**Hand-over after the visit: 80 mm AC servo motor, 750 W**

The customer builds drives and small motors on its own lines. Its machine-builder clients want a motor for packing and feeding axes, without brake. They need 20,000 a year. Tooling money is available, hand fitting is not. Factory cost should stay under 65 euros, encoder included.

**Ratings:** 750 W at 3000 rpm, 2.39 N m continuous and 7.1 N m peak. It must creep smoothly.

**Drive (exists):** three phases up to 220 V, 5.5 A continuous, 16.6 A peak. It reads a 23-bit absolute encoder over RS485, 5 V. Two flying leads, at least 300 mm long, end in its 4-way and 15-way plugs (4.14 mm grid).

**Machine side (fixed):**
- 80 x 80 mm flange, four 6.5 mm holes on a 90 mm circle for M6 screws, 70 h7 spigot 3 mm high
- Shaft 19 h6, 35 mm beyond the flange face, 6 x 6 x 25 key, M6 thread 20 mm deep in its end
- Pulleys load the shaft with 245 N radially, 19 mm in front of the flange face, and 98 N axially either way. Bearings should last 20,000 h at full speed.

**Room and mass:** nothing further than 170 mm behind the flange face or 55 mm above the shaft's axis, where the leads leave included. At most 3.3 kg. Rotor inertia at most 1.7 kg cm², since the axes start and stop constantly.

**Surroundings:** dust and water jets, so IP65 for the body; the plugs sit in a cabinet. Full load without pause in 40 °C air, bolted to an aluminium plate of 250 x 250 x 6 mm. Some clients paint that plate, some leave it bright. The winding must pass 1500 V to the frame.

**Service:** a damaged lead or encoder must be changeable on the machine, without disturbing the rotor or its bearings.

---

**What the brief asks of each end**

The rated point is consistent: 2.39 N m x 314 rad/s = 750 W. The front end carries belt pull, thrust and water. The rear end has to hold the encoder and let a fitter in. The limits on length, height and inertia shape what lies between.

**1. Twelve coils on twelve teeth, ten poles**

A distributed winding needs long crossing end turns and slower insertion. I wind each tooth directly with a needle, which serves the cost aim and keeps the coil ends to 7 mm beyond the iron. With eight poles, cogging would repeat 24 times a turn; with ten it repeats 60 times and is weaker, which suits creeping.

Each coil has 43 turns of 0.71 mm wire, with four coils in series per phase. Resistance is 4 x 43 x 0.152 m x 0.0172 / 0.396 mm² = 1.14 ohms. I estimate 0.76 N m/A hot, so rated torque takes 3.1 to 3.3 A. At 3.3 A the copper loses 3 x 3.3² x 1.14 = 37 W cold and about 51 W hot. Cold, at 0.83 N m/A, the back-EMF at 3000 rpm is 0.83 x 314 / √3 = 150 V, which leaves room below 220 V.

**2. A slim, long rotor**

The rotor is 43 mm over its magnets and the iron is 59.5 mm long. A 48 mm rotor could be a fifth shorter for the same torque. Inertia grows with diameter to the fourth power, though, and would reach about 1.8 kg cm². The slim rotor comes to just under 1.5: core with the shaft inside it 0.84, less 0.15 for the holes, magnets 0.50, the rest about 0.28.

Ten bought neodymium arcs are bonded to a laminated core. Each pulls outward with 0.0124 kg x 0.020 m x 314² = 24.5 N, less than 0.05 MPa on its bond, where magnet adhesives keep several MPa even hot. A full-length sleeve is therefore unnecessary, provided the bond survives heat cycles, which are still to be run. Two thin stainless cups hold the ends and run 0.5 mm clear of the 45 mm bore. Ten holes through core and cups take balancing putty.

**3. An extruded tube between two castings**

A one-piece cast housing would need about 1.7 mm of draft a side over 95 mm, against a tube wall of 2.4 mm at its thinnest flat. Milling from solid works against the cost aim. An extrusion brings the outside and the screw ports with it, and only its bore and end faces are turned. In iron, tube, shields and cover would weigh about 1.7 kg instead of 0.64 and take the motor to about 4 kg, so all are aluminium.

The tube is shrunk on to the stator, 0.1 mm tight, which also carries the heat out. A 70 K rise takes back 75 x 12e-6 x 70 = 0.06 mm, and at the loose end of the tolerances the grip is gone. Two grooves in the seat therefore keep a line of epoxy.

Four M4 x 110 screws clamp shield, tube and flange, with 8.3 mm of thread in the flange. They run outside both O-rings and need no seals.

**4. The front bearing holds, the rear one floats**

The bearings' middles are 93 mm apart and the belt pulls 30.5 mm in front of the first. That puts 245 x 123.5 / 93 = 325 N on the front bearing and 80 N on the rear.

- **Front, 6005:** held both ways by shoulders and retaining rings. Its 25 mm bore passes over the 22 mm seal track; a 6004 would not. With 98 N thrust and 150 N preload, the equivalent load is 0.56 x 325 + 1.8 x 248 = 630 N. At 11 kN capacity that gives just under 30,000 h, or about 22,500 h if tolerances close the washer's gap by 0.25 mm and raise the preload to 184 N.
- **Rear, 6202:** slides with 0.015 mm of play, because the aluminium housing outgrows the steel shaft. A wave washer presses it forward with 150 N. If the gap is 0.35 mm wider, about 102 N remain, still above the thrust. But each bearing may also be 0.12 mm narrow, which leaves about 70 N. Closer widths must be agreed with the maker, or a softer, taller washer chosen.

The shaft is 42CrMo4, for a seal track that can be hardened. At the keyway's inner end, counting only the 15.5 mm left under it, bending is 245 N x 12.5 mm over 366 mm³, or 8 MPa, and the peak torque adds about 10 MPa of shear. Even tripled for the notch, both stay far below the steel's fatigue strength of some 300 MPa; the seats set its diameters, not strength.

**5. Leads that leave forward**

A 5.6 mm lead wants a bend radius of about 22 mm. Leaving upward it would reach about 60 mm above the axis, and leaving rearward about 176 mm behind the flange. Both break the limits. The outlet block therefore sits on the encoder cover and sends both leads forward, their axes 43 mm above the shaft's, just over the shield.

Square ferrules lie in pockets of the block and take pull and twist. A moulded rubber part is both gasket and grommet.

**6. A rear end that opens without touching the rotor**

Soldered motor leads would have to be cut out at each repair. Instead, a ring-shaped connection board joins the coils, and its tall phase socket reaches through the rear shield. With four M3 screws out, the cover comes away on its wire loops, and phase plug, encoder plug and earth lug can all be reached.

The encoder is bought, 46 mm across, with its hub on an 8 mm shaft tail. A rigid mount would load its bearings as the shaft warms, so a spring tether holds the body. The tether's slotted ears also let the fitter set the zero.

**7. Keeping 220 V off the iron**

Moulded end insulators cover the stack's ends, creased film lines each slot and stands 2.5 mm out of it, and a folded wedge parts neighbouring coils. A shrunk sleeve covers the board's rim and the pins.

**8. Rubber that fits the heat**

The lip seal, O-rings, gasket and outlet seal are FKM. On a bright plate O-rings and lip seal reach an estimated 92 + 12 = 104 °C, a few K past NBR's lasting 100 °C, and the gasket and outlet seal sit on castings nearly as warm. FKM lasts to about 200 °C, but costs several times as much.

**Making, at 20,000 a year**

- Front flange, rear shield, encoder cover: die-cast A380 with draft, machined at seats and faces; shield and cover painted.
- Housing tube: extruded 6063, sawn, bored in one chucking, anodised with the seats masked.
- Stator and rotor sheets: stamped from 0.35 mm M270-35A with bonding varnish. The field alternates at 250 Hz; 0.5 mm sheet would double the eddy loss.
- Outlet block and end insulators: moulded, all formed in the pull direction. One insulator serves both ends.
- Shaft: turned, knurled, milled, hardened at the seal track, ground.
- Magnet cups: drawn. Liners, wedges, gasket, labels: die-cut. Outlet seal: compression-moulded. Connection board: etched.
- Bought: bearings, rings, shaft seal, O-rings, magnets, pins, encoder, plugs, screws.

**Assembly**

1. Bond the stator sheets, fit insulators, liners and pins, wind, slide in the wedges, solder on the board, shrink the sleeve, test and varnish.
2. Coat the stack with epoxy, heat the tube to 180 °C, drop the stator in and cure.
3. Build and balance the rotor. Press it into the flange's bearing.
4. Guide the rotor into the stator between centres, because the magnets pull sideways.
5. Fit rear shield, washer and tie screws, then the encoder, and set its zero.
6. Fit the leads, their seal and the outlet block to the cover. Connect earth, phases and encoder. Close the cover.
7. Press in the shaft seal, fit key and labels.

The cover's flange overlaps the tie screws' heads, so the cover always comes off first.

**Check against the brief**

- 750 W, 2.39 N m, 3000 rpm: to be tested; about 3.3 A against 5.5 A available.
- 7.1 N m peak: to be tested; estimated at 10 A. The drive must be limited to that for a few seconds, since the power plug is rated at 9.5 A.
- Smooth creeping: to be tested.
- Flange, encoder signal and plugs: met. The M6 screws must have socket heads without washers, which clear the body by only 0.3 mm.
- Shaft: open. It reaches 35 mm, but only the outer 30 mm are 19 h6; the rest is the 22 mm seal track. The buyer must say whether every hub can stop there; if not, track and seal must be redrawn.
- Shaft loads and 20,000 h: met for fatigue, about 22,500 h at the front bearing with the tightest gap. With the widest gap and narrow bearings the preload falls below the 98 N thrust, so closer bearing widths or another washer must be settled first. Grease life isn't shown: the grease must be chosen and its life worked out for about 100 °C.
- Length: met, 151 of 170 mm. Height: met, 47.8 of 55 mm.
- Mass: met, about 2.9 of 3.3 kg. Inertia: met by calculation, just under 1.5 of 1.7 kg cm².
- Leads: met, about 370 and 500 mm against 300.
- IP65 and 1500 V: to be tested.
- Full load at 40 °C, painted plate: to be tested; estimated 111 °C in the winding and 92 °C at the seals.
- The same on a bright plate: to be tested. Everything runs about 12 K warmer: an estimated 111 + 12 = 123 °C in the winding, against 155 °C for class F, and 92 + 12 = 104 °C at the seals, against about 200 °C for FKM. The phase socket is rated to only 130 °C and the encoder to 120 °C, so both must be measured too.
- Service: met; the leads change as a pair with their seal, since plugs do not pass the grommet's closed holes, and a new encoder needs its zero set again.
- 65 euros: not costed; quotes, the encoder's first, must settle it before tools are ordered. Castings, extrusion, needle winding and the shared insulator serve it; the FKM seals work against it.

design.py (build123d, millimetres) builds the pieces and their assembly, and ends with product, the parts list, where each made piece names the folder of its shop programs. Its other words: bodies: what moves as one, the first standing still; joins: how the copies of a body hold; joints: a tree, each at 0 in the pose drawn; flexible: thin and springy; cables: drawn only; order: each copy with the way it comes from, and how far; show: about six seconds of the product at work; stands: false if it is held, hung or bolted down; mounted: what a wall, door or bench holds; in_place: wound, tied or threaded where it sits; carries: the load of its use; yearly: how many are made in a year; spec: the ratings, loads, sizes and flows of such a product; drives: what moves each axis; tools: tool points with their payload; tolerances: datums, sizes and fits that matter, by piece. Part 1 of 2:

FILE: design.py
"""AC servo motor, 80 mm flange: 750 W, 220 V, 3000 rpm, twelve coils and ten poles, without brake.

Pieces are drawn in the motor's frame: z runs along the shaft toward the rear, y is up, x is to the right seen from behind.
"""
import math

from build123d import *


# Body
BODY, FLAT, RELIEF_R, EDGE_R = 80, 52, 7, 0.8
FLANGE_T, TUBE_L, SHIELD_T, COVER_L, SHIELD_CHAMFER = 10, 95, 11, 35, 0.4
SHIELD_Z = FLANGE_T + TUBE_L
COVER_Z = SHIELD_Z + SHIELD_T
LENGTH = COVER_Z + COVER_L
TIE_AT, TIE_D, TIE_L, TIE_HOLE = (35.6, 21.6), 4, 110, 4.4
TIE_SINK_D, TIE_SINK = 7.3, 4.3
STOCK, DRAFT_OUT, DRAFT_IN = 0.5, 1.5, 3  # machining stock and draft of the die castings
LEAD_IN, FIT = 0.5, 0.03  # chamfer of seats, and the spigots' mean play, H7/g6

# Mounting face of the 80 mm servo frame: 70 h7 spigot, four holes on a 90 circle, 19 h6 shaft
EAR_T, CORNER_D, MOUNT_PCD, MOUNT_HOLE = 8, 103, 90, 6.5
PILOT_D, PILOT_H = 69.985, 3
RECESS_D, RECESS_Z, NOSE_D = 63, 1, 47
SHAFT_D, SHAFT_OUT, END_THREAD, END_DEPTH = 18.994, 35, 6, 20
HUB_STOP_Z = -5  # the square shoulder for a pulley or coupling stands 2 clear of nose and seal
KEY_W, KEY_L, KEYWAY_W, KEYWAY_DEPTH, KEY_Z = 6, 25, 5.97, 3.5, -19  # DIN 6885 A, keyway P9

# Housing tube
GROOVES = ((16, 3, 1.5), (21.5, 3, 0.8))  # middle, width, depth
RAW_BORE, FRONT_BORE, REAR_BORE, MOUTH_LEAD = 73, 75.2, 74, 1
PORT_D = 4.5  # for the tie screws, ISO 273 medium
STATOR_D, SHRINK = 75, 0.1  # the tube is shrunk on at 180 C, and bonded as well, since it outgrows the stack when hot
STATOR_BORE, STATOR_LEAD, STATOR_STOP = STATOR_D - SHRINK, 2, 0.25
GLUE_GAP, GLUE_RAMP, SEAT_BANDS = 0.1, 0.7, 5  # the stator's seat has three lands, and between them two grooves for the epoxy

# Spigots and pockets of both shields
SPIGOT_LAND, SPIGOT_WALL = 2.5, 3  # the plain land centres the shield before its O-ring enters
CORD, CORD_GROOVE_W, CORD_GROOVE_DEPTH = 1.5, 2, 1.2
CORD_Z = MOUTH_LEAD + CORD_GROOVE_W / 2
SPIGOT_L = MOUTH_LEAD + CORD_GROOVE_W + SPIGOT_LAND + LEAD_IN
RIB_T, WEB_T, CAST_R = 2.5, 3.5, 0.8
CORED_AT, CORED_L, CORED_W = (20.2, 36.6), 7.6, 3.4  # pockets in the thick corners

# Bearings and seal: bore, outside, width, inner ring's outside
FRONT_BEARING, FRONT_BEARING_Z = (25, 47, 12, 32), 5.5  # 6005; the shaft keeps DIN 471's 1.7 beyond its ring's groove
REAR_BEARING, REAR_BEARING_Z = (15, 35, 11, 21.4), 99  # 6202
JOURNAL_OVER = 0.006  # k5
FRONT_SEAT_D = FRONT_BEARING[1] - 0.02  # N7: the locating ring is pressed in
REAR_SEAT_D = REAR_BEARING[1] + 0.015  # upper part of H7: the floating ring slides
FRONT_HUB_D, FRONT_HUB_Z, THROAT_D, BEARING_RELIEF_D, BEARING_RELIEF = 54, 20.5, 36, 42, 0.5
HUB_CHAMFER = 1  # keeps the front hub 2 from the coils' ends
REAR_HUB_D, REAR_HUB_Z, REAR_THROAT_D = 41, -7, 18
TRACK_D, SEAL_D, SEAL_W = 22, 40, 5  # DIN 3760; the bearing passes over the track without touching it
BORE_RING = (49.5, 41, 1.75, 1.85)  # DIN 472: groove diameter, inside, thickness, groove width
SHAFT_RING = (23.9, 29.9, 1.2, 1.3)  # DIN 471: groove diameter, outside, thickness, groove width
WAVE_OD, WAVE_ID, WAVE_T, WAVE_FREE, WAVE_GAP = 34.5, 27, 0.5, 3.1, 2  # 150 N; still over the rated thrust if the gap is 0.35 wider
WAVE_OVERLAP = 0.3  # the washer is drawn this much higher than its gap, not at its free height

# Stator
SHEET, SHEETS, STACK_Z = 0.35, 170, 28
STACK_L = SHEET * SHEETS
BAND_L = STACK_L / SEAT_BANDS
BAND_ZS = [STACK_Z - FLANGE_T + k * BAND_L for k in range(SEAT_BANDS)]
TEETH, STATOR_ID = 12, 45
TOOTH_W, TIP_W, TIP_BACK, TIP_R, SLOT_BACK, SLOT_R = 5.8, 9.1, 23.9, 0.3, 33.5, 0.8
PEG_R, PEG_HOLE, PEG_L = 35, 2, 2.5
LINER_T, LINER_CUFF, LINER_LIP = 0.25, 2.5, 1.6  # from wire to iron it is 3 round the lips and over 2.5 round the cuffs
WEDGE_W, WEDGE_TOP, WEDGE_R = 2.2, 33.6, 0.5
INSULATOR_D, INSULATOR_ID, SADDLE_T, SADDLE_R = 72.4, 45.6, 3.25, 0.75
CHEEK_H, POST_H, POST_W, POST_BACK, PLASTIC_DRAFT = 6.5, 8, 7, 36, 1
WIRE, WIRE_PITCH = 0.71, 0.76
LAYERS = (3,) * 4 + (4,) * 4 + (5,) * 3  # from the tooth's tip outward: 43 turns that leave the winding needle 2.2 of room
COIL_W, COIL_BUILD = len(LAYERS) * WIRE_PITCH, max(LAYERS) * WIRE_PITCH
COIL_R = (TIP_BACK + SLOT_BACK - COIL_W) / 2
WINDOW_W, WINDOW_L, WINDOW_R = TOOTH_W + 2 * LINER_T, STACK_L + 2 * SADDLE_T, SADDLE_R + LINER_T
PIN_D, PIN_L, PIN_SEAT_D, PIN_SUNK, PIN_AT = 1, 9, 0.9, 2, (34.6, 3)
TAIL_Y = PIN_AT[1] - (PIN_D + WIRE) / 2
BOARD_D, BOARD_ID, BOARD_T, PIN_HOLE = 72.4, 44, 1.6, 1.3
BOARD_Z = STACK_Z + STACK_L + POST_H
SLEEVE_T, SLEEVE_L, SLEEVE_LIP_D, SLEEVE_PLAY, SLEEVE_R = 0.25, 10.75, 65, 0.1, 0.75

# Rotor
POLES, CORE_D, CORE_BORE, CORE_SEAT_D = 10, 37, 22, 22.04
CORE_RIB_W, CORE_RIB_H = 1.8, 0.8
CORE_HOLE, CORE_HOLE_R = 4.4, 14.7  # open through both cups, they take the putty that balances the rotor in two planes
ROTOR_D, MAGNET_W, MAGNET_L, BOND = 43, 9.6, 57.5, 0.03
CUP_T, CUP_L, CUP_R, CUP_HOLE, CUP_PLAY = 0.4, 9, 1, 22.4, 0.2
JOURNAL_Z, COLLAR_D, COLLAR_L, CORE_STOP_D, SHOULDER_D, SHOULDER_Z = 2.5, 29, 3, 25, 20, 90
NECK_D, NECK_Z, TAIL_D, TAIL_Z, TAIL_END, TAIL_DEPTH = 12, 110.5, 7.995, 119, 129, 9  # the tail is 8 h6 and centres the encoder's hub
SHAFT_CHAMFER, END_CENTRE_D, TAIL_CENTRE_D = 0.35, 7.5, 4

# Rear shield's back and the encoder on it
DAIS_D, DAIS_H, DAIS_T, GASKET_GROOVE_D = 62, 2, 5, 70.4
GASKET_T, GASKET_GAP, GASKET_D, GASKET_ID = 1.5, 1.2, 68.6, 63
DAIS_Z = COVER_Z + DAIS_H
BOSS_R, BOSS_D, BOSS_Z, TETHER_ANGLES, EARTH_ANGLE = 27, 7, 5, (0, 180), 45
CUTOUT_W, CUTOUT_H, CUTOUT_R, CUTOUT_AT, CUTOUT_ANGLE = 15.4, 6.2, 1.8, 26.2, 80  # for the phase socket
PHASE_W, PHASE_H, PHASE_R, PHASE_PITCH, PHASE_REACH, PHASE_TAIL, PHASE_GRIP = 13.6, 5.2, 1.2, 4.2, 25, 2.4, 5  # phase socket and plug
ENCODER_D, ENCODER_H, ENCODER_LIFT, ENCODER_PAD_D = 46, 22, 3, 5
TETHER_T, TETHER_D, TETHER_ID, TETHER_LIFT, TETHER_EAR_W = 0.3, 40, 32, 1.6, 11
HUB_D, HUB_FLOOR, SOCKET_Z, SOCKET = 14, 3, 18, (5, 4, 9)
LUG_T, LUG_REACH, LUG_H, LUG_ANGLE, WASHER_T = 0.8, 7.5, 9, -53, 0.4

# Encoder cover
COVER_D, COVER_BASE_D, COVER_WALL, COVER_EDGE_R = 66, 68.4, 2.5, 0.8
RIM_W, RIM_FLAT, RIM_RELIEF_R, RIM_T, RIM_EDGE_R = 70, 46.5, 6, 5, 0.5
COVER_SCREW_AT, COVER_SCREW_L, M3_HOLE = (20, 32), 10, 3.4
TOWER_W, TOWER_Y, TOWER_DRAFT, TOWER_CHAMFER = 32.6, 35, 1, 0.4
COVER_THREAD, OUTLET_THREAD = 7, 4.8  # depths
COVER_SEAT_D, COVER_SEAT_L = DAIS_D + 0.1, 2.5
HATCH_W, HATCH_L, HATCH_Z, HATCH_R = 17, 14.5, 21.75, 3

# Outlet block, drawn standing on its base: y runs forward from its rear face
OUTLET_W, OUTLET_L, OUTLET_H, OUTLET_SIDE_H, OUTLET_RIDGE_W = 32, 26.5, 11.2, 7.6, 15
OUTLET_REAR_H, OUTLET_SLOPE_L, OUTLET_BACK, OUTLET_WALL = 5.8, 6.5, 0.5, 1.8
OUTLET_SCREW_X, OUTLET_SCREW_YS, OUTLET_SINK_D = 12.4, (12, 22.8), 4.9
OUTLET_SEAT_H, OUTLET_HOLE, OUTLET_COLLAR_D, OUTLET_SCREW_L = 2.4, 2.8, 4.6, 8
OUTLET_SEAL_T, OUTLET_GAP = 2, 1.6
MOUTH_W, MOUTH_H, MOUTH_R, MOUTH_L, GROMMET_SQUEEZE = 16, 10, 3.6, 4, 0.35
GRIP_T, GRIP_W, GRIP_PLAY = 1.6, 19.2, 0.2  # strain relief: each jacket's square ferrule lies in a pocket between two slotted ribs
FERRULE_T, FERRULE_L, FERRULE_R, JACKET_SQUEEZE = 0.5, 3, 0.8, 0.4  # ferrules and grommet both squeeze the jackets
GRIP_L = 2 * GRIP_T + FERRULE_L + GRIP_PLAY
LEAD_X, LEAD_H, POWER_LEAD_D, SIGNAL_LEAD_D = 4, 6.4, 5.6, 5  # even when drawn straight, both leads pass over the rear shield
OUTLET_LEADS = ((LEAD_X, POWER_LEAD_D), (-LEAD_X, SIGNAL_LEAD_D))

LABEL_T = 0.1
WARNING_W, WARNING_BASE, WARNING_EYE_Y, WARNING_EYE_D, WARNING_R = 34.6, -11.4, 3.4, 16.4, 1.5
RATING_W, RATING_L, RATING_R, RATING_Z = 28, 62, 2, 53

# Plugs of the 4.14 mm grid
GRID, SILO_L, SIGNAL_BODY_L, POWER_BODY_L = 4.14, 8, 6, 15
SIGNAL_HOOD, SIGNAL_CLAMP, HOOD_SEAM = (26, 17.5, 11), (19, 11, 6), 0.4

UP = (Align.CENTER, Align.CENTER, Align.MIN)
DOWN = (Align.CENTER, Align.CENTER, Align.MAX)


def lean(height, degrees):
    return height * math.tan(math.radians(degrees))


def polar(r, degrees):
    return r * math.cos(math.radians(degrees)), r * math.sin(math.radians(degrees))


def pinwheel(x, y):
    return [(x, y), (-y, x), (-x, -y), (y, -x)]


TIES = pinwheel(*TIE_AT)
SPARE_PORTS = pinwheel(*TIE_AT[::-1])
COVER_SCREWS = pinwheel(*COVER_SCREW_AT)
MOUNT_HOLES = pinwheel(*polar(MOUNT_PCD / 2, 45))
TETHER_SCREWS = [polar(BOSS_R, a) for a in TETHER_ANGLES]
EARTH_SCREW = polar(BOSS_R, EARTH_ANGLE)
CUTOUT = Rot(0, 0, CUTOUT_ANGLE - 90) * Pos(0, CUTOUT_AT)
PHASE_PINS = {phase: tuple((CUTOUT * Pos(k * PHASE_PITCH, 0)).position)[:2] for k, phase in zip((-1, 0, 1), "UWV")}
CORE_HOLES = [polar(CORE_HOLE_R, k * 360 / POLES) for k in range(POLES)]
OUTLET_SCREWS = [(side * OUTLET_SCREW_X, y) for side in (-1, 1) for y in OUTLET_SCREW_YS]
TOOTH_ANGLES = [k * 360 / TEETH for k in range(TEETH)]
PINS = [tuple(Vector(PIN_AT[0], side * PIN_AT[1]).rotate(Axis.Z, a))[:2] for a in TOOTH_ANGLES for side in (-1, 1)]
TAP_DRILL = {2.5: 2.05, 3: 2.5, 4: 3.3, 6: 5}
PITCH = {2.5: 0.45, 3: 0.5, 4: 0.7, 6: 1}


def half_section(points):
    """A closed (radius, z) outline, ready to revolve."""
    with BuildSketch(Plane.XZ) as section:
        Polygon(*points, align=None)
    return section.sketch


def corners_at(sketch, *points):
    return [v for v in sketch.vertices() if any(math.dist((v.X, v.Y), p) < 0.01 for p in points)]


def relieved_square(width, flat, relief_r, z=0, inset=0):
    """The body's outline: a square whose corners are relieved for the mounting bolts."""
    with BuildSketch(Plane.XY.offset(z)) as outline:
        Rectangle(width - 2 * inset, flat - 2 * inset)
        Rectangle(flat - 2 * inset, width - 2 * inset)
        corners = outline.vertices().sort_by_distance((0, 0, 0))
        fillet(corners[:4], relief_r + inset)
        fillet([v for v in outline.vertices() if max(abs(v.X), abs(v.Y)) > width / 2 - inset - 0.01], EDGE_R)
    return outline.sketch


def drill_depth(d, thread_depth):
    """To the point of a 140 degree tap drill."""
    return thread_depth + 1.6 * PITCH[d] + lean(TAP_DRILL[d] / 2, 20)


def tapped_hole(d, depth):
    """A blind tapped hole that runs down from z = 0: the thread, and the tap drill's end beneath it."""
    r, point = TAP_DRILL[d] / 2, -drill_depth(d, depth)
    with BuildPart(mode=Mode.PRIVATE) as hole:
        revolve(half_section([(0, 0), (d / 2, 0), (d / 2, -depth), (r, -depth), (r, point + lean(r, 20)), (0, point)]), Axis.Z)
    return hole.part


def spigot_outline(bore, face_z, way):
    """A shield's spigot from its tip to its root, with the O-ring's groove; way is the direction in which it points."""
    r, root, land_z = (bore - FIT) / 2, bore / 2 - CORD_GROOVE_DEPTH, MOUTH_LEAD + CORD_GROOVE_W
    steps = [(r - LEAD_IN, SPIGOT_L), (r, SPIGOT_L - LEAD_IN), (r, land_z), (root, land_z), (root, MOUTH_LEAD), (r, MOUTH_LEAD), (r, 0)]
    return [(radius, face_z + way * z) for radius, z in steps]


def ribs(angles, r0, r1, z, height):
    """Radial ribs that stand on a shield's web."""
    with BuildPart(mode=Mode.PRIVATE) as part:
        with BuildSketch(Plane.XY.offset(z)):
            with Locations(*[Rot(0, 0, a) * Pos((r0 + r1) / 2, 0) for a in angles]):
                Rectangle(r1 - r0, RIB_T + lean(abs(height), DRAFT_IN))
        extrude(amount=abs(height), dir=(0, 0, math.copysign(1, height)), taper=DRAFT_IN)
    return part.part


def corner_pockets(z, depth):
    """Cored from a shield's inner face, on the side of each corner relief that has no tie screw; a negative depth runs toward -z."""
    with BuildPart(mode=Mode.PRIVATE) as pockets:
        for level, shrink in ((z, 0), (z + depth, 2 * lean(abs(depth), DRAFT_IN + 0.5))):
            with BuildSketch(Plane.XY.offset(level)):
                with Locations(CORED_AT):
                    SlotOverall(CORED_L - shrink, CORED_W - shrink)
        loft(ruled=True)
    with BuildPart(mode=Mode.PRIVATE) as all_four:
        with PolarLocations(0, 4):
            add(pockets.part)
    return all_four.part


def flange_casting():
    front, back, tip = -STOCK, FLANGE_T + STOCK, FLANGE_T + SPIGOT_L + STOCK
    nose, hub, web = -PILOT_H - STOCK, FRONT_HUB_Z + STOCK, RECESS_Z + WEB_T
    pocket_r, seat_r, seal_r = FRONT_BORE / 2 - SPIGOT_WALL, FRONT_BEARING[1] / 2 - STOCK, SEAL_D / 2 - STOCK
    spigot_r, pilot_r, waist = FRONT_BORE / 2 + STOCK, PILOT_D / 2 + STOCK, SEAL_W - PILOT_H - STOCK
    with BuildPart() as part:
        for z in (front, EAR_T):
            inset = lean(z - front, DRAFT_OUT)
            with BuildSketch(Plane.XY.offset(z)):
                Rectangle(BODY - 2 * inset, BODY - 2 * inset)
                Circle(CORNER_D / 2 - inset, mode=Mode.INTERSECT)
        loft(ruled=True)
        loft([relieved_square(BODY, FLAT, RELIEF_R, z, lean(z - front, DRAFT_OUT)) for z in (EAR_T, back)], ruled=True)
        with BuildSketch(Plane.XZ) as section:
            Polygon((0, nose), (pilot_r - lean(PILOT_H, DRAFT_IN), nose), (pilot_r, front - 0.5), (pilot_r + 0.5, front), (spigot_r + 1, front), (spigot_r + 1, back), (spigot_r, back),
                    (spigot_r - lean(SPIGOT_L, DRAFT_IN), tip), (pocket_r - 1, tip), (pocket_r - 1, hub), (0, hub), align=None)
            fillet(corners_at(section, (spigot_r, back)), CAST_R)
        revolve(axis=Axis.Z)
        with BuildSketch(Plane.XZ) as pockets:
            Polygon((FRONT_HUB_D / 2 + lean(hub - web, DRAFT_OUT), web), (pocket_r - lean(tip - web, DRAFT_IN), web), (pocket_r, tip),
                    (pocket_r, hub), (FRONT_HUB_D / 2 - HUB_CHAMFER - STOCK, hub), (FRONT_HUB_D / 2, FRONT_HUB_Z - HUB_CHAMFER), align=None)
            Polygon((NOSE_D / 2, nose), (RECESS_D / 2, nose), (RECESS_D / 2 - lean(RECESS_Z - nose, 5), RECESS_Z),
                    (NOSE_D / 2 + lean(RECESS_Z - nose, 5), RECESS_Z), align=None)
            fillet([v for v in pockets.vertices() if RECESS_Z - 0.01 < v.Y < web + 0.01], 1.2)
            Polygon((0, nose), (seal_r, nose), (seal_r - lean(SEAL_W, 4), waist), (THROAT_D / 2 - 2 * STOCK, waist),
                    (THROAT_D / 2 - STOCK, FRONT_BEARING_Z + STOCK), (seat_r - lean(hub - FRONT_BEARING_Z, 2.2), FRONT_BEARING_Z + STOCK),
                    (seat_r, hub), (0, hub), align=None)
            fillet([v for v in pockets.vertices() if THROAT_D / 2 < v.X < seat_r and 0 < v.Y < FRONT_BEARING_Z + 2 * STOCK], CAST_R)
        revolve(axis=Axis.Z, mode=Mode.SUBTRACT)
        add(ribs(range(0, 360, 45), FRONT_HUB_D / 2 - 1, pocket_r + 1, web - 0.5, FLANGE_T - web))
        add(corner_pockets(back, WEB_T - back), mode=Mode.SUBTRACT)
        with Locations(*[(x, y, back) for x, y in TIES]):  # cored leads for the tap drill
            Cone(TAP_DRILL[TIE_D] / 2 - 0.45, TAP_DRILL[TIE_D] / 2 - 0.05, back - WEB_T, align=DOWN, mode=Mode.SUBTRACT)
    return part.part


def flange_bore():
    """The front flange's bore from the hub to the throat: 6005 seat, retaining ring's groove and shoulder."""
    r, ring_z = FRONT_SEAT_D / 2, FRONT_BEARING_Z + FRONT_BEARING[2]
    groove_r, groove_z = BORE_RING[0] / 2, ring_z + BORE_RING[3]
    return [(r + LEAD_IN, FRONT_HUB_Z), (r, FRONT_HUB_Z - LEAD_IN), (r, groove_z), (groove_r, groove_z), (groove_r, ring_z), (r, ring_z),
            (r, FRONT_BEARING_Z), (BEARING_RELIEF_D / 2, FRONT_BEARING_Z), (BEARING_RELIEF_D / 2, FRONT_BEARING_Z - BEARING_RELIEF),
            (THROAT_D / 2, FRONT_BEARING_Z - BEARING_RELIEF), (THROAT_D / 2, SEAL_W - PILOT_H)]


def make_front_flange():
    nose, tip = -PILOT_H, FLANGE_T + SPIGOT_L
    with BuildPart() as part:
        add(flange_casting())
        revolve(half_section([(SEAL_D / 2, nose + SEAL_W), (SEAL_D / 2, nose + LEAD_IN), (SEAL_D / 2 + LEAD_IN, nose), (PILOT_D / 2 - LEAD_IN, nose),
                              (PILOT_D / 2, nose + LEAD_IN), (PILOT_D / 2, 0), (BODY, 0), (BODY, FLANGE_T), *spigot_outline(FRONT_BORE, FLANGE_T, 1)[::-1],
                              (FRONT_HUB_D / 2 + 2, tip), (FRONT_HUB_D / 2 + 2, FRONT_HUB_Z), *flange_bore()]), Axis.Z, mode=Mode.INTERSECT)
        with Locations(*MOUNT_HOLES):
            Hole(MOUNT_HOLE / 2)
        with Locations(*TIES):
            Hole(TIE_D / 2)
    return part.part


def tube_profile():
    with BuildSketch() as profile:
        add(relieved_square(BODY, FLAT, RELIEF_R))
        for middle, width, depth in GROOVES:
            with Locations(*[Rot(0, 0, a) * Pos(side * middle, BODY / 2) for a in range(0, 360, 90) for side in (-1, 1)]):
                RectangleRounded(width, 2 * depth, 0.5, mode=Mode.SUBTRACT)
        Circle(RAW_BORE / 2, mode=Mode.SUBTRACT)
        with Locations(*TIES, *SPARE_PORTS):
            Circle(PORT_D / 2, mode=Mode.SUBTRACT)
    return profile.sketch


def tube_bore():
    """From the front: the flange's seat, which the stator passes freely, the stator's seat and shoulder, the rear shield's seat; each has a lead-in."""
    front_r, r, rear_r = FRONT_BORE / 2, STATOR_BORE / 2, REAR_BORE / 2
    seat = STACK_Z - FLANGE_T
    shoulder = seat + STACK_L
    return [(front_r + LEAD_IN, 0), (front_r, MOUTH_LEAD), (front_r, seat - STATOR_LEAD), (r, seat - LEAD_IN), (r, shoulder), (r - STATOR_STOP, shoulder),
            (rear_r, shoulder + MOUTH_LEAD), (rear_r, TUBE_L - MOUTH_LEAD), (rear_r + LEAD_IN, TUBE_L)]


def glue_groove(z):
    """Keeps the bond line round the stack; its ramps let the stack's edge pass."""
    r, root = STATOR_BORE / 2, STATOR_D / 2 + GLUE_GAP
    return [(r, z), (root, z + GLUE_RAMP), (root, z + BAND_L - GLUE_RAMP), (r, z + BAND_L)]


def make_housing_tube():
    with BuildPart() as part:
        extrude(tube_profile(), TUBE_L)
        revolve(half_section([(0, 0), *tube_bore(), (0, TUBE_L)]), Axis.Z, mode=Mode.SUBTRACT)
        for z in BAND_ZS[1::2]:
            revolve(half_section([(0, z), *glue_groove(z), (0, z + BAND_L)]), Axis.Z, mode=Mode.SUBTRACT)
    return part.part


WASHER_FLOOR = REAR_BEARING_Z + REAR_BEARING[2] + WAVE_GAP - SHIELD_Z


def shield_casting():
    front, back, tip = -STOCK, SHIELD_T + STOCK, -SPIGOT_L - STOCK
    dais, hub, web = SHIELD_T + DAIS_H + STOCK, REAR_HUB_Z - STOCK, SHIELD_T + DAIS_H - DAIS_T
    pocket_r, seat_r, spigot_r = REAR_BORE / 2 - SPIGOT_WALL, REAR_BEARING[1] / 2 - STOCK, REAR_BORE / 2 + STOCK
    with BuildPart() as part:
        loft([relieved_square(BODY, FLAT, RELIEF_R, z, lean(back - z, DRAFT_OUT)) for z in (front, back)], ruled=True)
        with BuildSketch(Plane.XZ) as section:
            dais_foot = (DAIS_D / 2 + STOCK + lean(DAIS_H, 5), back)
            Polygon((0, hub), (pocket_r - 1, hub), (pocket_r - 1, tip), (spigot_r - lean(SPIGOT_L, DRAFT_IN), tip), (spigot_r, front), (spigot_r + 1, front),
                    (spigot_r + 1, back), dais_foot, (DAIS_D / 2 + STOCK, dais), (0, dais), align=None)
            fillet(corners_at(section, (spigot_r, front), dais_foot), CAST_R)
        revolve(axis=Axis.Z)
        with BuildSketch(Plane.XZ) as pockets:
            Polygon((REAR_HUB_D / 2, hub), (pocket_r, hub), (pocket_r, tip), (pocket_r - lean(web - tip, DRAFT_IN), web),
                    (REAR_HUB_D / 2 + lean(web - hub, DRAFT_OUT), web), align=None)
            fillet(pockets.vertices().group_by(Axis.Y)[-1], 1.2)
            Polygon((0, hub), (seat_r, hub), (seat_r - lean(WASHER_FLOOR - hub, 2.6), WASHER_FLOOR - STOCK), (REAR_THROAT_D / 2 - STOCK, WASHER_FLOOR - STOCK),
                    (REAR_THROAT_D / 2 - 2 * STOCK, dais), (0, dais), align=None)
            fillet([v for v in pockets.vertices() if REAR_THROAT_D / 2 < v.X < seat_r and v.Y > 0], CAST_R)
        revolve(axis=Axis.Z, mode=Mode.SUBTRACT)
        add(ribs([a for a in range(0, 360, 45) if a != 90], REAR_HUB_D / 2 - 1, pocket_r + 1, web + 0.5, -BOSS_Z))
        with Locations(*[(x, y, BOSS_Z - 3) for x, y in (*TETHER_SCREWS, EARTH_SCREW)]):
            Cone(BOSS_D / 2 - lean(BOSS_Z, DRAFT_IN), BOSS_D / 2, web - BOSS_Z + 3.5, align=UP)
        add(corner_pockets(front, back - WEB_T), mode=Mode.SUBTRACT)
        with Locations(*[(x, y, front) for x, y in TIES]):  # cored leads for drill and counterbore
            Cone(TIE_HOLE / 2 - 0.2, TIE_HOLE / 2 - 0.65, SHIELD_T - TIE_SINK - 1, align=UP, mode=Mode.SUBTRACT)
        with Locations(*[(x, y, back) for x, y in TIES]):
            Cone(TIE_SINK_D / 2 - 0.7, TIE_SINK_D / 2 - 0.3, TIE_SINK, align=DOWN, mode=Mode.SUBTRACT)
    return part.part


def shield_bore():
    """The rear shield's bore from the hub: 6202 seat, the wave washer's floor, the throat."""
    r = REAR_SEAT_D / 2
    return [(r + LEAD_IN, REAR_HUB_Z), (r, REAR_HUB_Z + LEAD_IN), (r, WASHER_FLOOR), (REAR_THROAT_D / 2, WASHER_FLOOR), (REAR_THROAT_D / 2, SHIELD_T + DAIS_H)]


def make_rear_shield():
    dais, groove = SHIELD_T + DAIS_H, SHIELD_T - GASKET_GAP
    with BuildPart() as part:
        add(shield_casting())
        revolve(half_section([*shield_bore(), (DAIS_D / 2 - LEAD_IN, dais), (DAIS_D / 2, dais - LEAD_IN), (DAIS_D / 2, groove), (GASKET_GROOVE_D / 2, groove),
                              (GASKET_GROOVE_D / 2, SHIELD_T), (BODY, SHIELD_T), (BODY, 0), *spigot_outline(REAR_BORE, 0, -1)[::-1],
                              (REAR_HUB_D / 2 + 2, -SPIGOT_L), (REAR_HUB_D / 2 + 2, REAR_HUB_Z)]), Axis.Z, mode=Mode.INTERSECT)
        chamfer(part.faces().filter_by(Plane.XY).filter_by_position(Axis.Z, SHIELD_T - 0.01, SHIELD_T + 0.01)[0].outer_wire().edges(), SHIELD_CHAMFER)
        with Locations(*[(x, y, SHIELD_T) for x, y in TIES]):
            CounterBoreHole(TIE_HOLE / 2, TIE_SINK_D / 2, TIE_SINK)
        with Locations(*[(x, y, SHIELD_T) for x, y in COVER_SCREWS]):
            add(tapped_hole(3, COVER_THREAD), mode=Mode.SUBTRACT)
        with Locations(*TETHER_SCREWS, EARTH_SCREW):
            Hole(3 / 2)
        with BuildSketch(Plane.XY.offset(dais)):
            with Locations(CUTOUT):
                RectangleRounded(CUTOUT_W, CUTOUT_H, CUTOUT_R)
        extrude(amount=-DAIS_T, mode=Mode.SUBTRACT)
    return part.part


def cover_room():
    """The hollow that the die's core leaves in the cover."""
    r, floor = COVER_SEAT_D / 2 - 0.3, COVER_L - COVER_WALL
    with BuildPart(mode=Mode.PRIVATE) as room:
        with Locations((0, 0, -STOCK)):
            Cone(r, r - lean(floor, 1.8), floor + STOCK, align=UP)
        fillet(room.edges().sort_by(Axis.Z)[-1], 1.5)
    return room.part


def cover_hatch(top=TOWER_Y + 2):
    """The opening for the wires, which a slide forms."""
    with BuildPart(mode=Mode.PRIVATE) as hatch:
        with BuildSketch(Plane((0, top, HATCH_Z), x_dir=(1, 0, 0), z_dir=(0, -1, 0))):
            grown = 2 * lean(top - TOWER_Y, 4)
            RectangleRounded(HATCH_W + grown, HATCH_L + grown, HATCH_R + grown / 2)
        extrude(amount=top - TOWER_Y + 8, taper=4)
    return hatch.part


def cover_outside():
    height, grown = COVER_L + STOCK, lean(COVER_L + STOCK, TOWER_DRAFT)
    foot_r = (COVER_BASE_D - (COVER_BASE_D - COVER_D) * (RIM_T + STOCK) / height) / 2
    with BuildPart(mode=Mode.PRIVATE) as rim:
        loft([relieved_square(RIM_W, RIM_FLAT, RIM_RELIEF_R, z, lean(z + STOCK, 2.2)) for z in (-STOCK, RIM_T)], ruled=True)
        fillet(rim.faces().sort_by(Axis.Z)[-1].edges(), RIM_EDGE_R)
        with BuildSketch(Plane.XZ) as blend:  # between rim and drum
            toe = (foot_r, RIM_T)
            Polygon((0, 0), (foot_r + RIM_EDGE_R + 0.05, 0), (foot_r + RIM_EDGE_R + 0.05, RIM_T), toe, (foot_r - 0.1, RIM_T + 1), (0, RIM_T + 1), align=None)
            fillet(corners_at(blend, toe), RIM_EDGE_R)
        revolve(axis=Axis.Z)
    with BuildPart() as part:
        with Locations((0, 0, -STOCK)):
            Cone(COVER_BASE_D / 2, COVER_D / 2, height, align=UP)
        with BuildSketch(Plane.XY.offset(-STOCK)):
            Rectangle(TOWER_W + 2 * grown, TOWER_Y + 0.2 + grown, align=(Align.CENTER, Align.MIN))
        extrude(amount=height, taper=TOWER_DRAFT)
        fillet([e for e in part.edges() if e.length > COVER_L and abs(e.center().Z - COVER_L / 2) < 1 and 0 < e.center().Y < TOWER_Y - 2], COVER_EDGE_R)
        fillet(part.faces().sort_by(Axis.Z)[-1].edges().sort_by(Axis.Y)[:-1], COVER_EDGE_R)
        add(rim.part)
    return part.part


def cover_casting():
    with BuildPart() as part:
        add(cover_outside())
        add(cover_room(), mode=Mode.SUBTRACT)
        add(cover_hatch(), mode=Mode.SUBTRACT)
    return part.part


TOWER_TOP = Plane((0, TOWER_Y, COVER_L - OUTLET_BACK), x_dir=(1, 0, 0), z_dir=(0, 1, 0))


def make_encoder_cover():
    r = COVER_SEAT_D / 2
    with BuildPart() as part:
        add(cover_casting())
        split(bisect_by=Plane.XY)
        split(bisect_by=TOWER_TOP, keep=Keep.BOTTOM)
        split(bisect_by=Plane((0, TOWER_Y, COVER_L - TOWER_CHAMFER), z_dir=(0, 1, 1)), keep=Keep.BOTTOM)
        revolve(half_section([(0, 0), (r + 0.3, 0), (r, 0.3), (r, COVER_SEAT_L), (0, COVER_SEAT_L)]), Axis.Z, mode=Mode.SUBTRACT)
        with Locations(*COVER_SCREWS):
            Hole(M3_HOLE / 2)
        with Locations(TOWER_TOP), Locations(*OUTLET_SCREWS):
            add(tapped_hole(2.5, OUTLET_THREAD), mode=Mode.SUBTRACT)
    return part.part


def make_cover_gasket():
    with BuildPart() as part:
        with BuildSketch():
            Circle(GASKET_D / 2)
            Circle(GASKET_ID / 2, mode=Mode.SUBTRACT)
        extrude(amount=GASKET_T)
    return part.part


def outlet_plan(inset=0):
    w, ridge, slant = OUTLET_W / 2 - inset, OUTLET_RIDGE_W / 2 - lean(inset, 22.5), (OUTLET_W - OUTLET_RIDGE_W) / 2 + lean(inset, 22.5)
    with BuildSketch() as plan:
        Polygon((ridge, inset), (w, slant), (w, OUTLET_L - inset), (-w, OUTLET_L - inset), (-w, slant), (-ridge, inset), align=None)
    return plan.sketch


def outlet_body(inset=0):
    """The block's faceted outside, or with an inset its hollow."""
    w, ridge, drop = OUTLET_W / 2, OUTLET_RIDGE_W / 2, 1.1 * inset
    with BuildPart(mode=Mode.PRIVATE) as body:
        extrude(outlet_plan(inset), OUTLET_H, taper=PLASTIC_DRAFT)
        with BuildSketch(Plane.XZ):
            Polygon((w, 0), (w, OUTLET_SIDE_H - drop), (ridge, OUTLET_H - drop), (-ridge, OUTLET_H - drop), (-w, OUTLET_SIDE_H - drop), (-w, 0), align=None)
        extrude(amount=-OUTLET_L, mode=Mode.INTERSECT)
        slope = Plane((0, 0, OUTLET_REAR_H), x_dir=(1, 0, 0), z_dir=(0, OUTLET_REAR_H - OUTLET_H, OUTLET_SLOPE_L))
        split(bisect_by=slope.offset(-inset), keep=Keep.BOTTOM)
    return body.part


def outlet_mouth(grown=0, foot=0):
    """The arch in the block's front wall that the grommet fills."""
    w, h = MOUTH_W / 2 + grown, MOUTH_H + grown
    with BuildSketch(Plane.XZ.offset(-OUTLET_L)) as arch:
        Polygon((w + lean(h, 2), foot), (w, h), (-w, h), (-w - lean(h, 2), foot), align=None)
        fillet(arch.vertices().group_by(Axis.Y)[-1], MOUTH_R + grown)
    return arch.sketch


def outlet_screw_holes():
    with BuildPart(mode=Mode.PRIVATE) as holes:
        r = OUTLET_SINK_D / 2
        with Locations(*OUTLET_SCREWS):
            add(revolve(half_section([(0, -OUTLET_GAP), (OUTLET_HOLE / 2, -OUTLET_GAP), (OUTLET_HOLE / 2 + lean(OUTLET_SEAT_H, 1), OUTLET_SEAT_H), (r - 0.1, OUTLET_SEAT_H),
                                      (r, OUTLET_H), (0, OUTLET_H)]), Axis.Z, mode=Mode.PRIVATE))
    return holes.part


def outlet_grip():
    """Stands behind the grommet; the ferrules' pockets leave a rib at each of its ends."""
    with BuildPart(mode=Mode.PRIVATE) as grip:
        with BuildSketch(Plane.XY.offset(OUTLET_H)):
            with Locations((0, OUTLET_L - MOUTH_L - GRIP_L / 2)):
                Rectangle(GRIP_W, GRIP_L)
        extrude(amount=OUTLET_H, dir=(0, 0, -1), taper=PLASTIC_DRAFT)
    return grip.part


def ferrule_pockets():
    """For each lead a slot through both ribs, and between them a pocket whose flat sides keep the ferrule from turning."""
    with BuildPart(mode=Mode.PRIVATE) as pockets:
        for x, d in OUTLET_LEADS:
            r, side = (d + GRIP_PLAY) / 2, d + 2 * FERRULE_T + GRIP_PLAY
            with BuildSketch(Plane.XZ.offset(MOUTH_L - OUTLET_L - 1)):
                with Locations((x, LEAD_H)):
                    Circle(r)
                foot = r + lean(LEAD_H, PLASTIC_DRAFT)
                Polygon((x + foot, 0), (x + r, LEAD_H), (x - r, LEAD_H), (x - foot, 0), align=None)
            extrude(amount=GRIP_L + 1.2)
            with BuildSketch(Plane.XY.offset(LEAD_H + side / 2)):
                with Locations((x, OUTLET_L - MOUTH_L - GRIP_L / 2)):
                    Rectangle(side, FERRULE_L + GRIP_PLAY)
            extrude(amount=LEAD_H + side / 2, dir=(0, 0, -1), taper=-PLASTIC_DRAFT / 2)
    return pockets.part


def outlet_hollow():
    boss_r = OUTLET_SINK_D / 2 + 1
    with BuildPart(mode=Mode.PRIVATE) as hollow:
        add(outlet_body(OUTLET_WALL))
        with BuildSketch(Plane.XY.offset(OUTLET_H)):
            for x, y in OUTLET_SCREWS:
                with Locations((x + math.copysign(boss_r, x), y + 2 * (y == OUTLET_SCREW_YS[-1]))):
                    RectangleRounded(4 * boss_r + 0.4, 2 * boss_r + 0.4 + 4 * (y == OUTLET_SCREW_YS[-1]), 3)
        extrude(amount=OUTLET_H, dir=(0, 0, -1), taper=PLASTIC_DRAFT, mode=Mode.SUBTRACT)
        add(outlet_grip(), mode=Mode.SUBTRACT)
        add(ferrule_pockets())
        extrude(outlet_mouth(), MOUTH_L)
    return hollow.part


def make_outlet_block():
    with BuildPart() as part:
        add(outlet_body())
        add(outlet_hollow(), mode=Mode.SUBTRACT)
        with Locations(*OUTLET_SCREWS):  # collars that limit the seal's squeeze
            Cone(OUTLET_COLLAR_D / 2 - lean(OUTLET_GAP, PLASTIC_DRAFT), OUTLET_COLLAR_D / 2, OUTLET_GAP, align=DOWN)
        add(outlet_screw_holes(), mode=Mode.SUBTRACT)
    return part.part


HATCH_Y = COVER_L - OUTLET_BACK - HATCH_Z


def make_outlet_seal():
    """Flat gasket and two-hole grommet in one."""
    with BuildPart() as part:
        with BuildSketch(Plane.XY.offset(-OUTLET_GAP)):
            add(outlet_plan())
            with Locations((0, HATCH_Y)):
                RectangleRounded(HATCH_W, HATCH_L, HATCH_R, mode=Mode.SUBTRACT)
            with Locations(*OUTLET_SCREWS):
                Circle(OUTLET_COLLAR_D / 2 + 0.1, mode=Mode.SUBTRACT)
        extrude(amount=OUTLET_SEAL_T)
        extrude(outlet_mouth(GROMMET_SQUEEZE, -OUTLET_GAP), MOUTH_L)
        with BuildSketch(Plane.XZ.offset(-OUTLET_L)):
            for x, d in OUTLET_LEADS:
                with Locations((x, LEAD_H)):
                    Circle((d - JACKET_SQUEEZE) / 2)
        extrude(amount=MOUTH_L, mode=Mode.SUBTRACT)
    return part.part


def across_slot(side):
    """Points beside the tooth on +x, mirrored to its neighbour, in the order in which a line round the slot meets them."""
    return [tuple(Vector(x, -y).rotate(Axis.Z, 360 / TEETH))[:2] for x, y in side[::-1]]


def slot_wall():
    """Corners of a slot's wall from one tooth tip to the next; the slot lies between the tooth on +x and its neighbour."""
    side = [(TIP_BACK, TIP_W / 2), (TIP_BACK, TOOTH_W / 2), (SLOT_BACK, TOOTH_W / 2)]
    return [*side, (SLOT_BACK, lean(SLOT_BACK, 180 / TEETH)), *across_slot(side)]


def slot_outline():
    mouth = [(STATOR_ID / 2 - 1.5, TIP_W / 2)]
    with BuildSketch() as slot:
        Polygon(*mouth, *slot_wall(), *across_slot(mouth), align=None)
        fillet(corners_at(slot, *slot_wall()[1:-1]), SLOT_R)
        fillet(corners_at(slot, slot_wall()[0], slot_wall()[-1]), TIP_R)
    return slot.sketch


def toothed_ring(outside, inside):
    with BuildSketch() as ring:
        Circle(outside / 2)
        Circle(inside / 2, mode=Mode.SUBTRACT)
        with PolarLocations(0, TEETH):
            add(slot_outline(), mode=Mode.SUBTRACT)
    return ring.sketch


PEGS = pinwheel(PEG_R, 0)


def make_stator_lamination():
    with BuildPart() as part:
        with BuildSketch():
            add(toothed_ring(STATOR_D, STATOR_ID))
            with Locations(*PEGS):
                Circle(PEG_HOLE / 2, mode=Mode.SUBTRACT)
        extrude(amount=SHEET)
    return part.part


def make_end_insulator():
    """One moulding serves both ends of the stack; only the rear one gets pins."""
    with BuildPart(mode=Mode.PRIVATE) as rounding:
        with BuildSketch(Plane.YZ.offset(TIP_BACK + 0.45)) as section:
            with Locations((0, SADDLE_T)):
                Rectangle(TOOTH_W + 0.2, 2 * SADDLE_R)
            RectangleRounded(TOOTH_W, 2 * SADDLE_T, SADDLE_R, mode=Mode.SUBTRACT)
        extrude(amount=SLOT_BACK - TIP_BACK - 0.9)
    with BuildPart(mode=Mode.PRIVATE) as uprights:
        with BuildSketch(Plane.XY.offset(SADDLE_T)):
            side = TIP_W / 2 - TIP_R - 0.1
            Polygon((INSULATOR_ID / 2 + 0.05, -side), (TIP_BACK, -side), (TIP_BACK, side), (INSULATOR_ID / 2 + 0.05, side), align=None)
        extrude(amount=CHEEK_H - SADDLE_T, taper=PLASTIC_DRAFT)
        apex = SLOT_BACK / math.cos(math.pi / TEETH) + 0.1
        with BuildSketch(Plane.XY.offset(SADDLE_T).rotated((0, 0, 180 / TEETH))):
            inner = apex - lean(POST_W / 2, 180 / TEETH)
            Polygon((inner, -POST_W / 2), (POST_BACK, -POST_W / 2), (POST_BACK, POST_W / 2), (inner, POST_W / 2), (apex, 0), align=None)
        extrude(amount=POST_H - SADDLE_T, taper=PLASTIC_DRAFT)
    with BuildPart() as part:
        extrude(toothed_ring(INSULATOR_D, INSULATOR_ID), SADDLE_T)
        with PolarLocations(0, TEETH):
            add(rounding.part, mode=Mode.SUBTRACT)
            add(uprights.part)
        with Locations(*PEGS):
            Cone(PEG_HOLE / 2 - 0.2, PEG_HOLE / 2 - 0.1, PEG_L, align=DOWN)
        with Locations(*[(x, y, SADDLE_T) for x, y in PINS]):
            Cylinder(PIN_SEAT_D / 2, PIN_SUNK, align=DOWN, mode=Mode.SUBTRACT)
    return part.part


LINER_L = STACK_L + 2 * LINER_CUFF


def liner_fold():
    """Corners and radii of the liner's face toward the iron; its lips run on round the tooth tips into the slot's mouth."""
    lip, wall = [(TIP_BACK - LINER_LIP, TIP_W / 2)], slot_wall()
    return [*lip, *wall, *across_slot(lip)], [TIP_R, *[SLOT_R] * (len(wall) - 2), TIP_R]


def wedge_fold():
    """Corners and radii of the wedge's face toward the coils: a foot under each, and a doubled web between them."""
    half, x = 180 / TEETH, TIP_BACK + 2 * LINER_T
    knee = lean(x, half) - WEDGE_W / 2 / math.cos(math.radians(half))
    side = [(x, TOOTH_W / 2 + SLOT_R), (x, knee), tuple(Vector(WEDGE_TOP, -WEDGE_W / 2).rotate(Axis.Z, half))[:2]]
    return [*side, *across_slot(side)], [TIP_R, WEDGE_R + LINER_T, WEDGE_R + LINER_T, TIP_R]


def folded_film(corners, radii):
    """The film lies to the left of the line."""
    with BuildPart() as part:
        with BuildSketch():
            with BuildLine():
                offset(FilletPolyline(*corners, radius=radii), LINER_T, side=Side.LEFT)
            make_face()
        extrude(amount=LINER_L)
    return part.part


def make_slot_liner():
    return folded_film(*liner_fold())


def make_slot_wedge():
    """Slid in after winding, it shuts the slot's mouth and parts the two coils."""
    return folded_film(*wedge_fold())


def make_coil():
    """The winding on one tooth, x running outward; each of its two ends is wrapped twice round a pin."""
    pin_x, wrap_r = PIN_AT[0] - COIL_R, PIN_D / 2 + WIRE
    crests = [((k + along) * WIRE_PITCH, n * WIRE_PITCH - dip) for k, n in enumerate(LAYERS) for along, dip in ((0, WIRE / 4), (0.5, 0), (1, WIRE / 4))]
    ridges = list(dict.fromkeys(crests))
    with BuildPart() as part:
        with BuildSketch(Plane.YZ, mode=Mode.PRIVATE) as window:
            RectangleRounded(WINDOW_W, WINDOW_L, WINDOW_R)
        with BuildSketch(Plane.XY.move(Pos(0, WINDOW_W / 2))):
            Polygon((0, WIRE / 4), (WIRE / 4, 0), (COIL_W - WIRE / 4, 0), (COIL_W, WIRE / 4), *ridges[::-1], align=None)
        sweep(path=window.sketch.wire())
        for side, z in ((1, WINDOW_L / 2), (-1, WINDOW_L / 2 + COIL_BUILD - 2 * WIRE_PITCH)):
            with BuildSketch(Plane.YZ.offset(COIL_W - WIRE)):
                with Locations((side * (TAIL_Y - 0.1), z + WIRE_PITCH)):
                    Circle(WIRE / 2)
            extrude(amount=pin_x - COIL_W + WIRE)
            with Locations((pin_x, side * PIN_AT[1], z + 0.05)):
                Cylinder(wrap_r, 2 * WIRE, align=UP)
                Hole(PIN_D / 2 + 0.02)
    return part.part


def make_terminal_pin():
    with BuildPart() as part:
        Cylinder(PIN_D / 2, PIN_L, align=UP)
        chamfer(part.edges().filter_by(GeomType.CIRCLE), 0.2)
    return part.part


def make_connection_board():
    with BuildPart() as part:
        with BuildSketch():
            Circle(BOARD_D / 2)
            Circle(BOARD_ID / 2, mode=Mode.SUBTRACT)
            with Locations(*PINS, *PHASE_PINS.values()):
                Circle(PIN_HOLE / 2, mode=Mode.SUBTRACT)
        extrude(amount=BOARD_T)
    return part.part


COLLAR_Z, CORE_SEAT_Z = FRONT_BEARING_Z + FRONT_BEARING[2], STACK_Z - CUP_T
FRONT_JOURNAL_D, REAR_JOURNAL_D = FRONT_BEARING[0] + JOURNAL_OVER, REAR_BEARING[0] + JOURNAL_OVER
SHAFT_STEPS = ((SHAFT_D, -SHAFT_OUT, HUB_STOP_Z), (TRACK_D, HUB_STOP_Z, JOURNAL_Z), (FRONT_JOURNAL_D, JOURNAL_Z, COLLAR_Z), (COLLAR_D, COLLAR_Z, COLLAR_Z + COLLAR_L),
               (CORE_STOP_D, COLLAR_Z + COLLAR_L, CORE_SEAT_Z), (CORE_SEAT_D, CORE_SEAT_Z, SHOULDER_Z), (SHOULDER_D, SHOULDER_Z, REAR_BEARING_Z),
               (REAR_JOURNAL_D, REAR_BEARING_Z, NECK_Z), (NECK_D, NECK_Z, TAIL_Z), (TAIL_D, TAIL_Z, TAIL_END))
GROUND_STEPS = [s for s in SHAFT_STEPS if s[0] in (SHAFT_D, TRACK_D, FRONT_JOURNAL_D, REAR_JOURNAL_D, TAIL_D)]


def shaft_outline(grinding_stock=0):
    """From the drive end to the tail, with a lead-in on every step."""
    outline = []
    for d, z0, z1 in SHAFT_STEPS:
        stock = grinding_stock * ((d, z0, z1) in GROUND_STEPS)
        r, c = d / 2 + stock, SHAFT_CHAMFER + stock
        if d == TRACK_D:  # the seal's lips slide up this step
            outline += [(r - c, z0), (r, z0 + lean(c, 60))]
        else:
            outline += [(r - c, z0), (r, z0 + c)] if z0 <= COLLAR_Z else [(r, z0)]
        outline += [(r, z1 - c), (r - c, z1)] if z1 > COLLAR_Z else [(r, z1)]
    return outline


def centre_hole(d):
    """DIN 332, 60 degrees."""
    with BuildPart(mode=Mode.PRIVATE) as hole:
        Cone(0, d / 2, lean(d / 2, 60), align=DOWN)
    return hole.part


def make_shaft():
    with BuildPart() as part:
        revolve(half_section([(0, -SHAFT_OUT), *shaft_outline(), (0, TAIL_END)]), Axis.Z)
        with BuildSketch(Plane.XY.offset(FRONT_BEARING_Z)):
            Circle(COLLAR_D / 2)
            Circle(SHAFT_RING[0] / 2, mode=Mode.SUBTRACT)
        extrude(amount=-SHAFT_RING[3], mode=Mode.SUBTRACT)
        with BuildSketch(Plane((0, SHAFT_D / 2, KEY_Z), x_dir=(0, 0, 1), z_dir=(0, -1, 0))):
            SlotOverall(KEY_L, KEYWAY_W)
        extrude(amount=KEYWAY_DEPTH, mode=Mode.SUBTRACT)
        with Locations(Location((0, 0, -SHAFT_OUT), (180, 0, 0))):
            add([tapped_hole(END_THREAD, END_DEPTH), centre_hole(END_CENTRE_D)], mode=Mode.SUBTRACT)
        with Locations((0, 0, TAIL_END)):
            add([tapped_hole(3, TAIL_DEPTH), centre_hole(TAIL_CENTRE_D)], mode=Mode.SUBTRACT)
    return part.part


def core_outline():
    """The rotor sheet's rim, with a rib between each two magnets."""
    with BuildSketch() as rim:
        Circle(CORE_D / 2)
        with PolarLocations(CORE_D / 2, POLES, 180 / POLES):
            RectangleRounded(2 * CORE_RIB_H, CORE_RIB_W, 0.3)
    return rim.sketch


def make_rotor_lamination():
    with BuildPart() as part:
        with BuildSketch():
            add(core_outline())
            Circle(CORE_BORE / 2, mode=Mode.SUBTRACT)
            with Locations(*CORE_HOLES):
                Circle(CORE_HOLE / 2, mode=Mode.SUBTRACT)
        extrude(amount=SHEET)
    return part.part


def make_magnet():
    with BuildPart() as part:
        with BuildSketch():
            Circle(ROTOR_D / 2)
            Circle(CORE_D / 2 + BOND, mode=Mode.SUBTRACT)
            Rectangle(ROTOR_D, MAGNET_W, align=(Align.MIN, Align.CENTER), mode=Mode.INTERSECT)
        extrude(amount=MAGNET_L)
    return part.part


CUP_BORE = ROTOR_D + CUP_PLAY


def make_magnet_cup():
    with BuildPart() as part:
        Cylinder(CUP_BORE / 2 + CUP_T, CUP_L, align=UP)
        fillet(part.edges().sort_by(Axis.Z)[0], CUP_R + CUP_T)
        offset(amount=-CUP_T, openings=part.faces().sort_by(Axis.Z)[-1])
        Hole(CUP_HOLE / 2)
        with Locations(*CORE_HOLES):
            Hole(CORE_HOLE / 2)
    return part.part


def make_warning_label():
    with BuildPart() as part:
        with BuildSketch() as outline:
            Polygon((-WARNING_W / 2, WARNING_BASE), (WARNING_W / 2, WARNING_BASE), (WARNING_EYE_D / 2 - 1, WARNING_EYE_Y), (1 - WARNING_EYE_D / 2, WARNING_EYE_Y), align=None)
            with Locations((0, WARNING_EYE_Y)):
                Circle(WARNING_EYE_D / 2)
            fillet(outline.vertices().group_by(Axis.Y)[0], WARNING_R)
        extrude(amount=LABEL_T)
    return part.part

def make_rating_label():
    with BuildPart() as part:
        with BuildSketch():
            RectangleRounded(RATING_W, RATING_L, RATING_R)
        extrude(amount=LABEL_T)
    return part.part


# Bought parts

def make_lock_washer():
    """DIN 6797 A, M3."""
    with BuildPart() as part:
        with BuildSketch():
            Circle(6 / 2)
            Circle(3.2 / 2, mode=Mode.SUBTRACT)
            with PolarLocations(6 / 2, 6):
                Rectangle(1.4, 1, mode=Mode.SUBTRACT)
        extrude(amount=WASHER_T)
    return part.part


def ball_row(r, width):
    return [(r, 0), (r, 0.35 * width), (r + 0.9, 0.42 * width), (r + 0.9, 0.58 * width), (r, 0.65 * width), (r, width)]


def make_inner_ring(bearing):
    r, width = bearing[0] / 2, bearing[2]
    with BuildPart() as part:
        revolve(half_section([*ball_row(bearing[3] / 2, width), (r + 0.3, width), (r, width - 0.3), (r, 0.3), (r + 0.3, 0)]), Axis.Z)
    return part.part


def make_outer_ring(bearing):
    r, width = bearing[1] / 2, bearing[2]
    with BuildPart() as part:
        revolve(half_section([*ball_row(bearing[3] / 2 + 0.05, width), (r - 0.3, width), (r, width - 0.3), (r, 0.3), (r - 0.3, 0)]), Axis.Z)
    return part.part


def make_retaining_ring(sizes):
    groove, free_edge, thickness, _ = sizes
    lug = 5 if groove > free_edge else 4.4
    lug_r = (groove + math.copysign(lug + 1.4 * (groove > free_edge), free_edge - groove)) / 2
    with BuildPart() as part:
        with BuildSketch():
            Circle(max(groove, free_edge) / 2)
            with PolarLocations(lug_r, 2, 90 - 16, 32, endpoint=True):
                Circle(lug / 2 - 0.05)
            Circle(min(groove, free_edge) / 2, mode=Mode.SUBTRACT)
            with PolarLocations(lug_r, 2, 90 - 16, 32, endpoint=True):
                Circle(lug / 2 - 0.05)
                Circle(1, mode=Mode.SUBTRACT)
            Rectangle(lug_r / 4.5, groove, align=(Align.CENTER, Align.MIN), mode=Mode.SUBTRACT)
        extrude(amount=thickness)
    return part.part


def make_wave_washer():
    """Three waves, which press the rear bearing's outer ring forward."""
    swing = (WAVE_GAP + WAVE_OVERLAP - WAVE_T) / 2
    rims = [Edge.make_spline([Vector(*polar(d / 2, a), swing * (1 + math.cos(math.radians(3 * a)))) for a in range(0, 360, 10)], periodic=True) for d in (WAVE_ID, WAVE_OD)]
    with BuildPart() as part:
        add(Solid.extrude(Face.make_surface_from_curves(*rims), (0, 0, WAVE_T)))
    return part.part


def make_shaft_seal():
    """Its closed back lies on z = 0. It is fitted back first, so that oil or water from outside presses the main lip shut."""
    r, out = TRACK_D / 2, SEAL_D / 2
    with BuildPart() as part:
        revolve(half_section([(r - 0.1, 0.6), (r - 0.1, 0.3), (r + 1.5, 0), (out - 0.4, 0), (out, 0.8), (out, SEAL_W), (out - 2.4, SEAL_W), (out - 2.4, 1.5), (r + 2.4, 1.5),
                              (r + 2, SEAL_W - 0.5), (r + 0.6, SEAL_W - 0.5), (r - 0.25, SEAL_W - 1.3), (r - 0.25, SEAL_W - 1.7), (r + 0.8, 1.5)]), Axis.Z)
    return part.part


def o_ring_bore(bore):
    return round(bore - 2 * CORD)


def make_o_ring(bore):
    """Slightly stretched, as it lies in its groove: it presses equally on root and bore."""
    with BuildPart() as part:
        Torus((bore - CORD_GROOVE_DEPTH) / 2, CORD / 2)
    return part.part


def make_key():
    with BuildPart() as part:
        with BuildSketch():
            SlotOverall(KEY_L, KEY_W)
        extrude(amount=KEY_W)
        chamfer(part.faces().filter_by(Axis.Z).edges(), 0.3)
    return part.part


SOCKET_HEADS = {2.5: (4.5, 2), 3: (5.5, 2.5), 4: (7, 3)}  # ISO 4762: head, key


def make_cap_screw(d, length):
    head, key = SOCKET_HEADS[d]
    with BuildPart() as part:
        Cylinder(head / 2, d, align=UP)
        chamfer(part.edges().sort_by(Axis.Z)[-1], d / 10)
        Cylinder(d / 2, length, align=DOWN)
        chamfer(part.edges().sort_by(Axis.Z)[0], 0.12 * d)
        with BuildSketch(Plane.XY.offset(d)):
            RegularPolygon(key / 2, 6, major_radius=False)
        extrude(amount=-0.55 * d, mode=Mode.SUBTRACT)
    return part.part


def make_encoder_body():
    """Stands on its tether by two pads; z = 0 is the shield's face. The socket looks downward."""
    r = ENCODER_D / 2
    with BuildPart() as part:
        with Locations((0, 0, ENCODER_LIFT)):
            Cylinder(r, ENCODER_H, align=UP)
        fillet(part.edges().sort_by(Axis.Z)[-1], 1.5)
        with BuildSketch(Plane.XY.offset(ENCODER_LIFT)):
            with PolarLocations((TETHER_D + TETHER_ID) / 4, 2, 90):
                Circle(ENCODER_PAD_D / 2)
        extrude(amount=TETHER_LIFT + TETHER_T - ENCODER_LIFT)
        with Locations((0, SOCKET[1] / 2 - r, SOCKET_Z)):
            Box(SOCKET[0] + 2, SOCKET[1], SOCKET[2] + 1.6)
            Box(*SOCKET, mode=Mode.SUBTRACT)
        Cylinder(HUB_D / 2 + 0.1, TAIL_END + HUB_FLOOR - DAIS_Z + 0.1, align=UP, mode=Mode.SUBTRACT)
        Hole(4)
    return part.part


def make_encoder_tether():
    """A flat spring ring, fast to the encoder above and below and to the shield by its slotted ears left and right.

    Its four free arcs are stiff against turning, but give about 11 N/mm along the shaft, with over 1 mm of room either way.
    """
    knee, root, tip = ENCODER_D / 2 - 1, TETHER_D / 2 - 2, BOSS_R + 3
    with BuildPart() as part:
        with BuildSketch(Plane.XY.offset(TETHER_LIFT)):
            Circle(TETHER_D / 2)
            Circle(TETHER_ID / 2, mode=Mode.SUBTRACT)
        extrude(amount=TETHER_T)
        with BuildSketch(Plane.XZ):
            Polygon((root, TETHER_LIFT), (knee, TETHER_LIFT), (knee, 0), (tip, 0), (tip, TETHER_T), (knee + TETHER_T, TETHER_T),
                    (knee + TETHER_T, TETHER_LIFT + TETHER_T), (root, TETHER_LIFT + TETHER_T), align=None)
            mirror(about=Plane.YZ)
        extrude(amount=TETHER_EAR_W / 2, both=True)
        with BuildSketch():
            with Locations(*TETHER_SCREWS):
                SlotOverall(7, 3.2, rotation=90)
        extrude(amount=TETHER_T, mode=Mode.SUBTRACT)
    return part.part


def make_encoder_hub():
    """A blind hollow shaft; its floor lies on z = 0."""
    with BuildPart() as part:
        revolve(half_section([(M3_HOLE / 2, 0), (4, 0), (4, TAIL_Z - TAIL_END + 1), (4.4, TAIL_Z - TAIL_END + 0.6), (HUB_D / 2, TAIL_Z - TAIL_END + 0.6),
                              (HUB_D / 2, HUB_FLOOR), (M3_HOLE / 2, HUB_FLOOR)]), Axis.Z)
    return part.part


def make_encoder_connector():
    with BuildPart() as part:
        Box(SOCKET[0] + 0.04, SOCKET[1] + 1, SOCKET[2] + 0.04, align=(Align.CENTER, Align.MIN, Align.CENTER))
        with Locations((0, SOCKET[1] + 0.5, 0)):
            Box(SOCKET[0] - 2, 1, SOCKET[2] + 1.2)
    return part.part


def make_board_sleeve():
    """Shrunk over pins and board, it insulates them from tube and shield for the 1500 V test."""
    r = INSULATOR_D / 2 + SLEEVE_PLAY
    with BuildPart() as part:
        with BuildSketch(Plane.XZ) as section:
            outside, inside = (r + SLEEVE_T, SLEEVE_L), (r, SLEEVE_L - SLEEVE_T)
            Polygon((r, 0), (r + SLEEVE_T, 0), outside, (SLEEVE_LIP_D / 2, SLEEVE_L), (SLEEVE_LIP_D / 2, SLEEVE_L - SLEEVE_T), inside, align=None)
            fillet(corners_at(section, outside), SLEEVE_R + SLEEVE_T)
            fillet(corners_at(section, inside), SLEEVE_R)
        revolve(axis=Axis.Z)
    return part.part
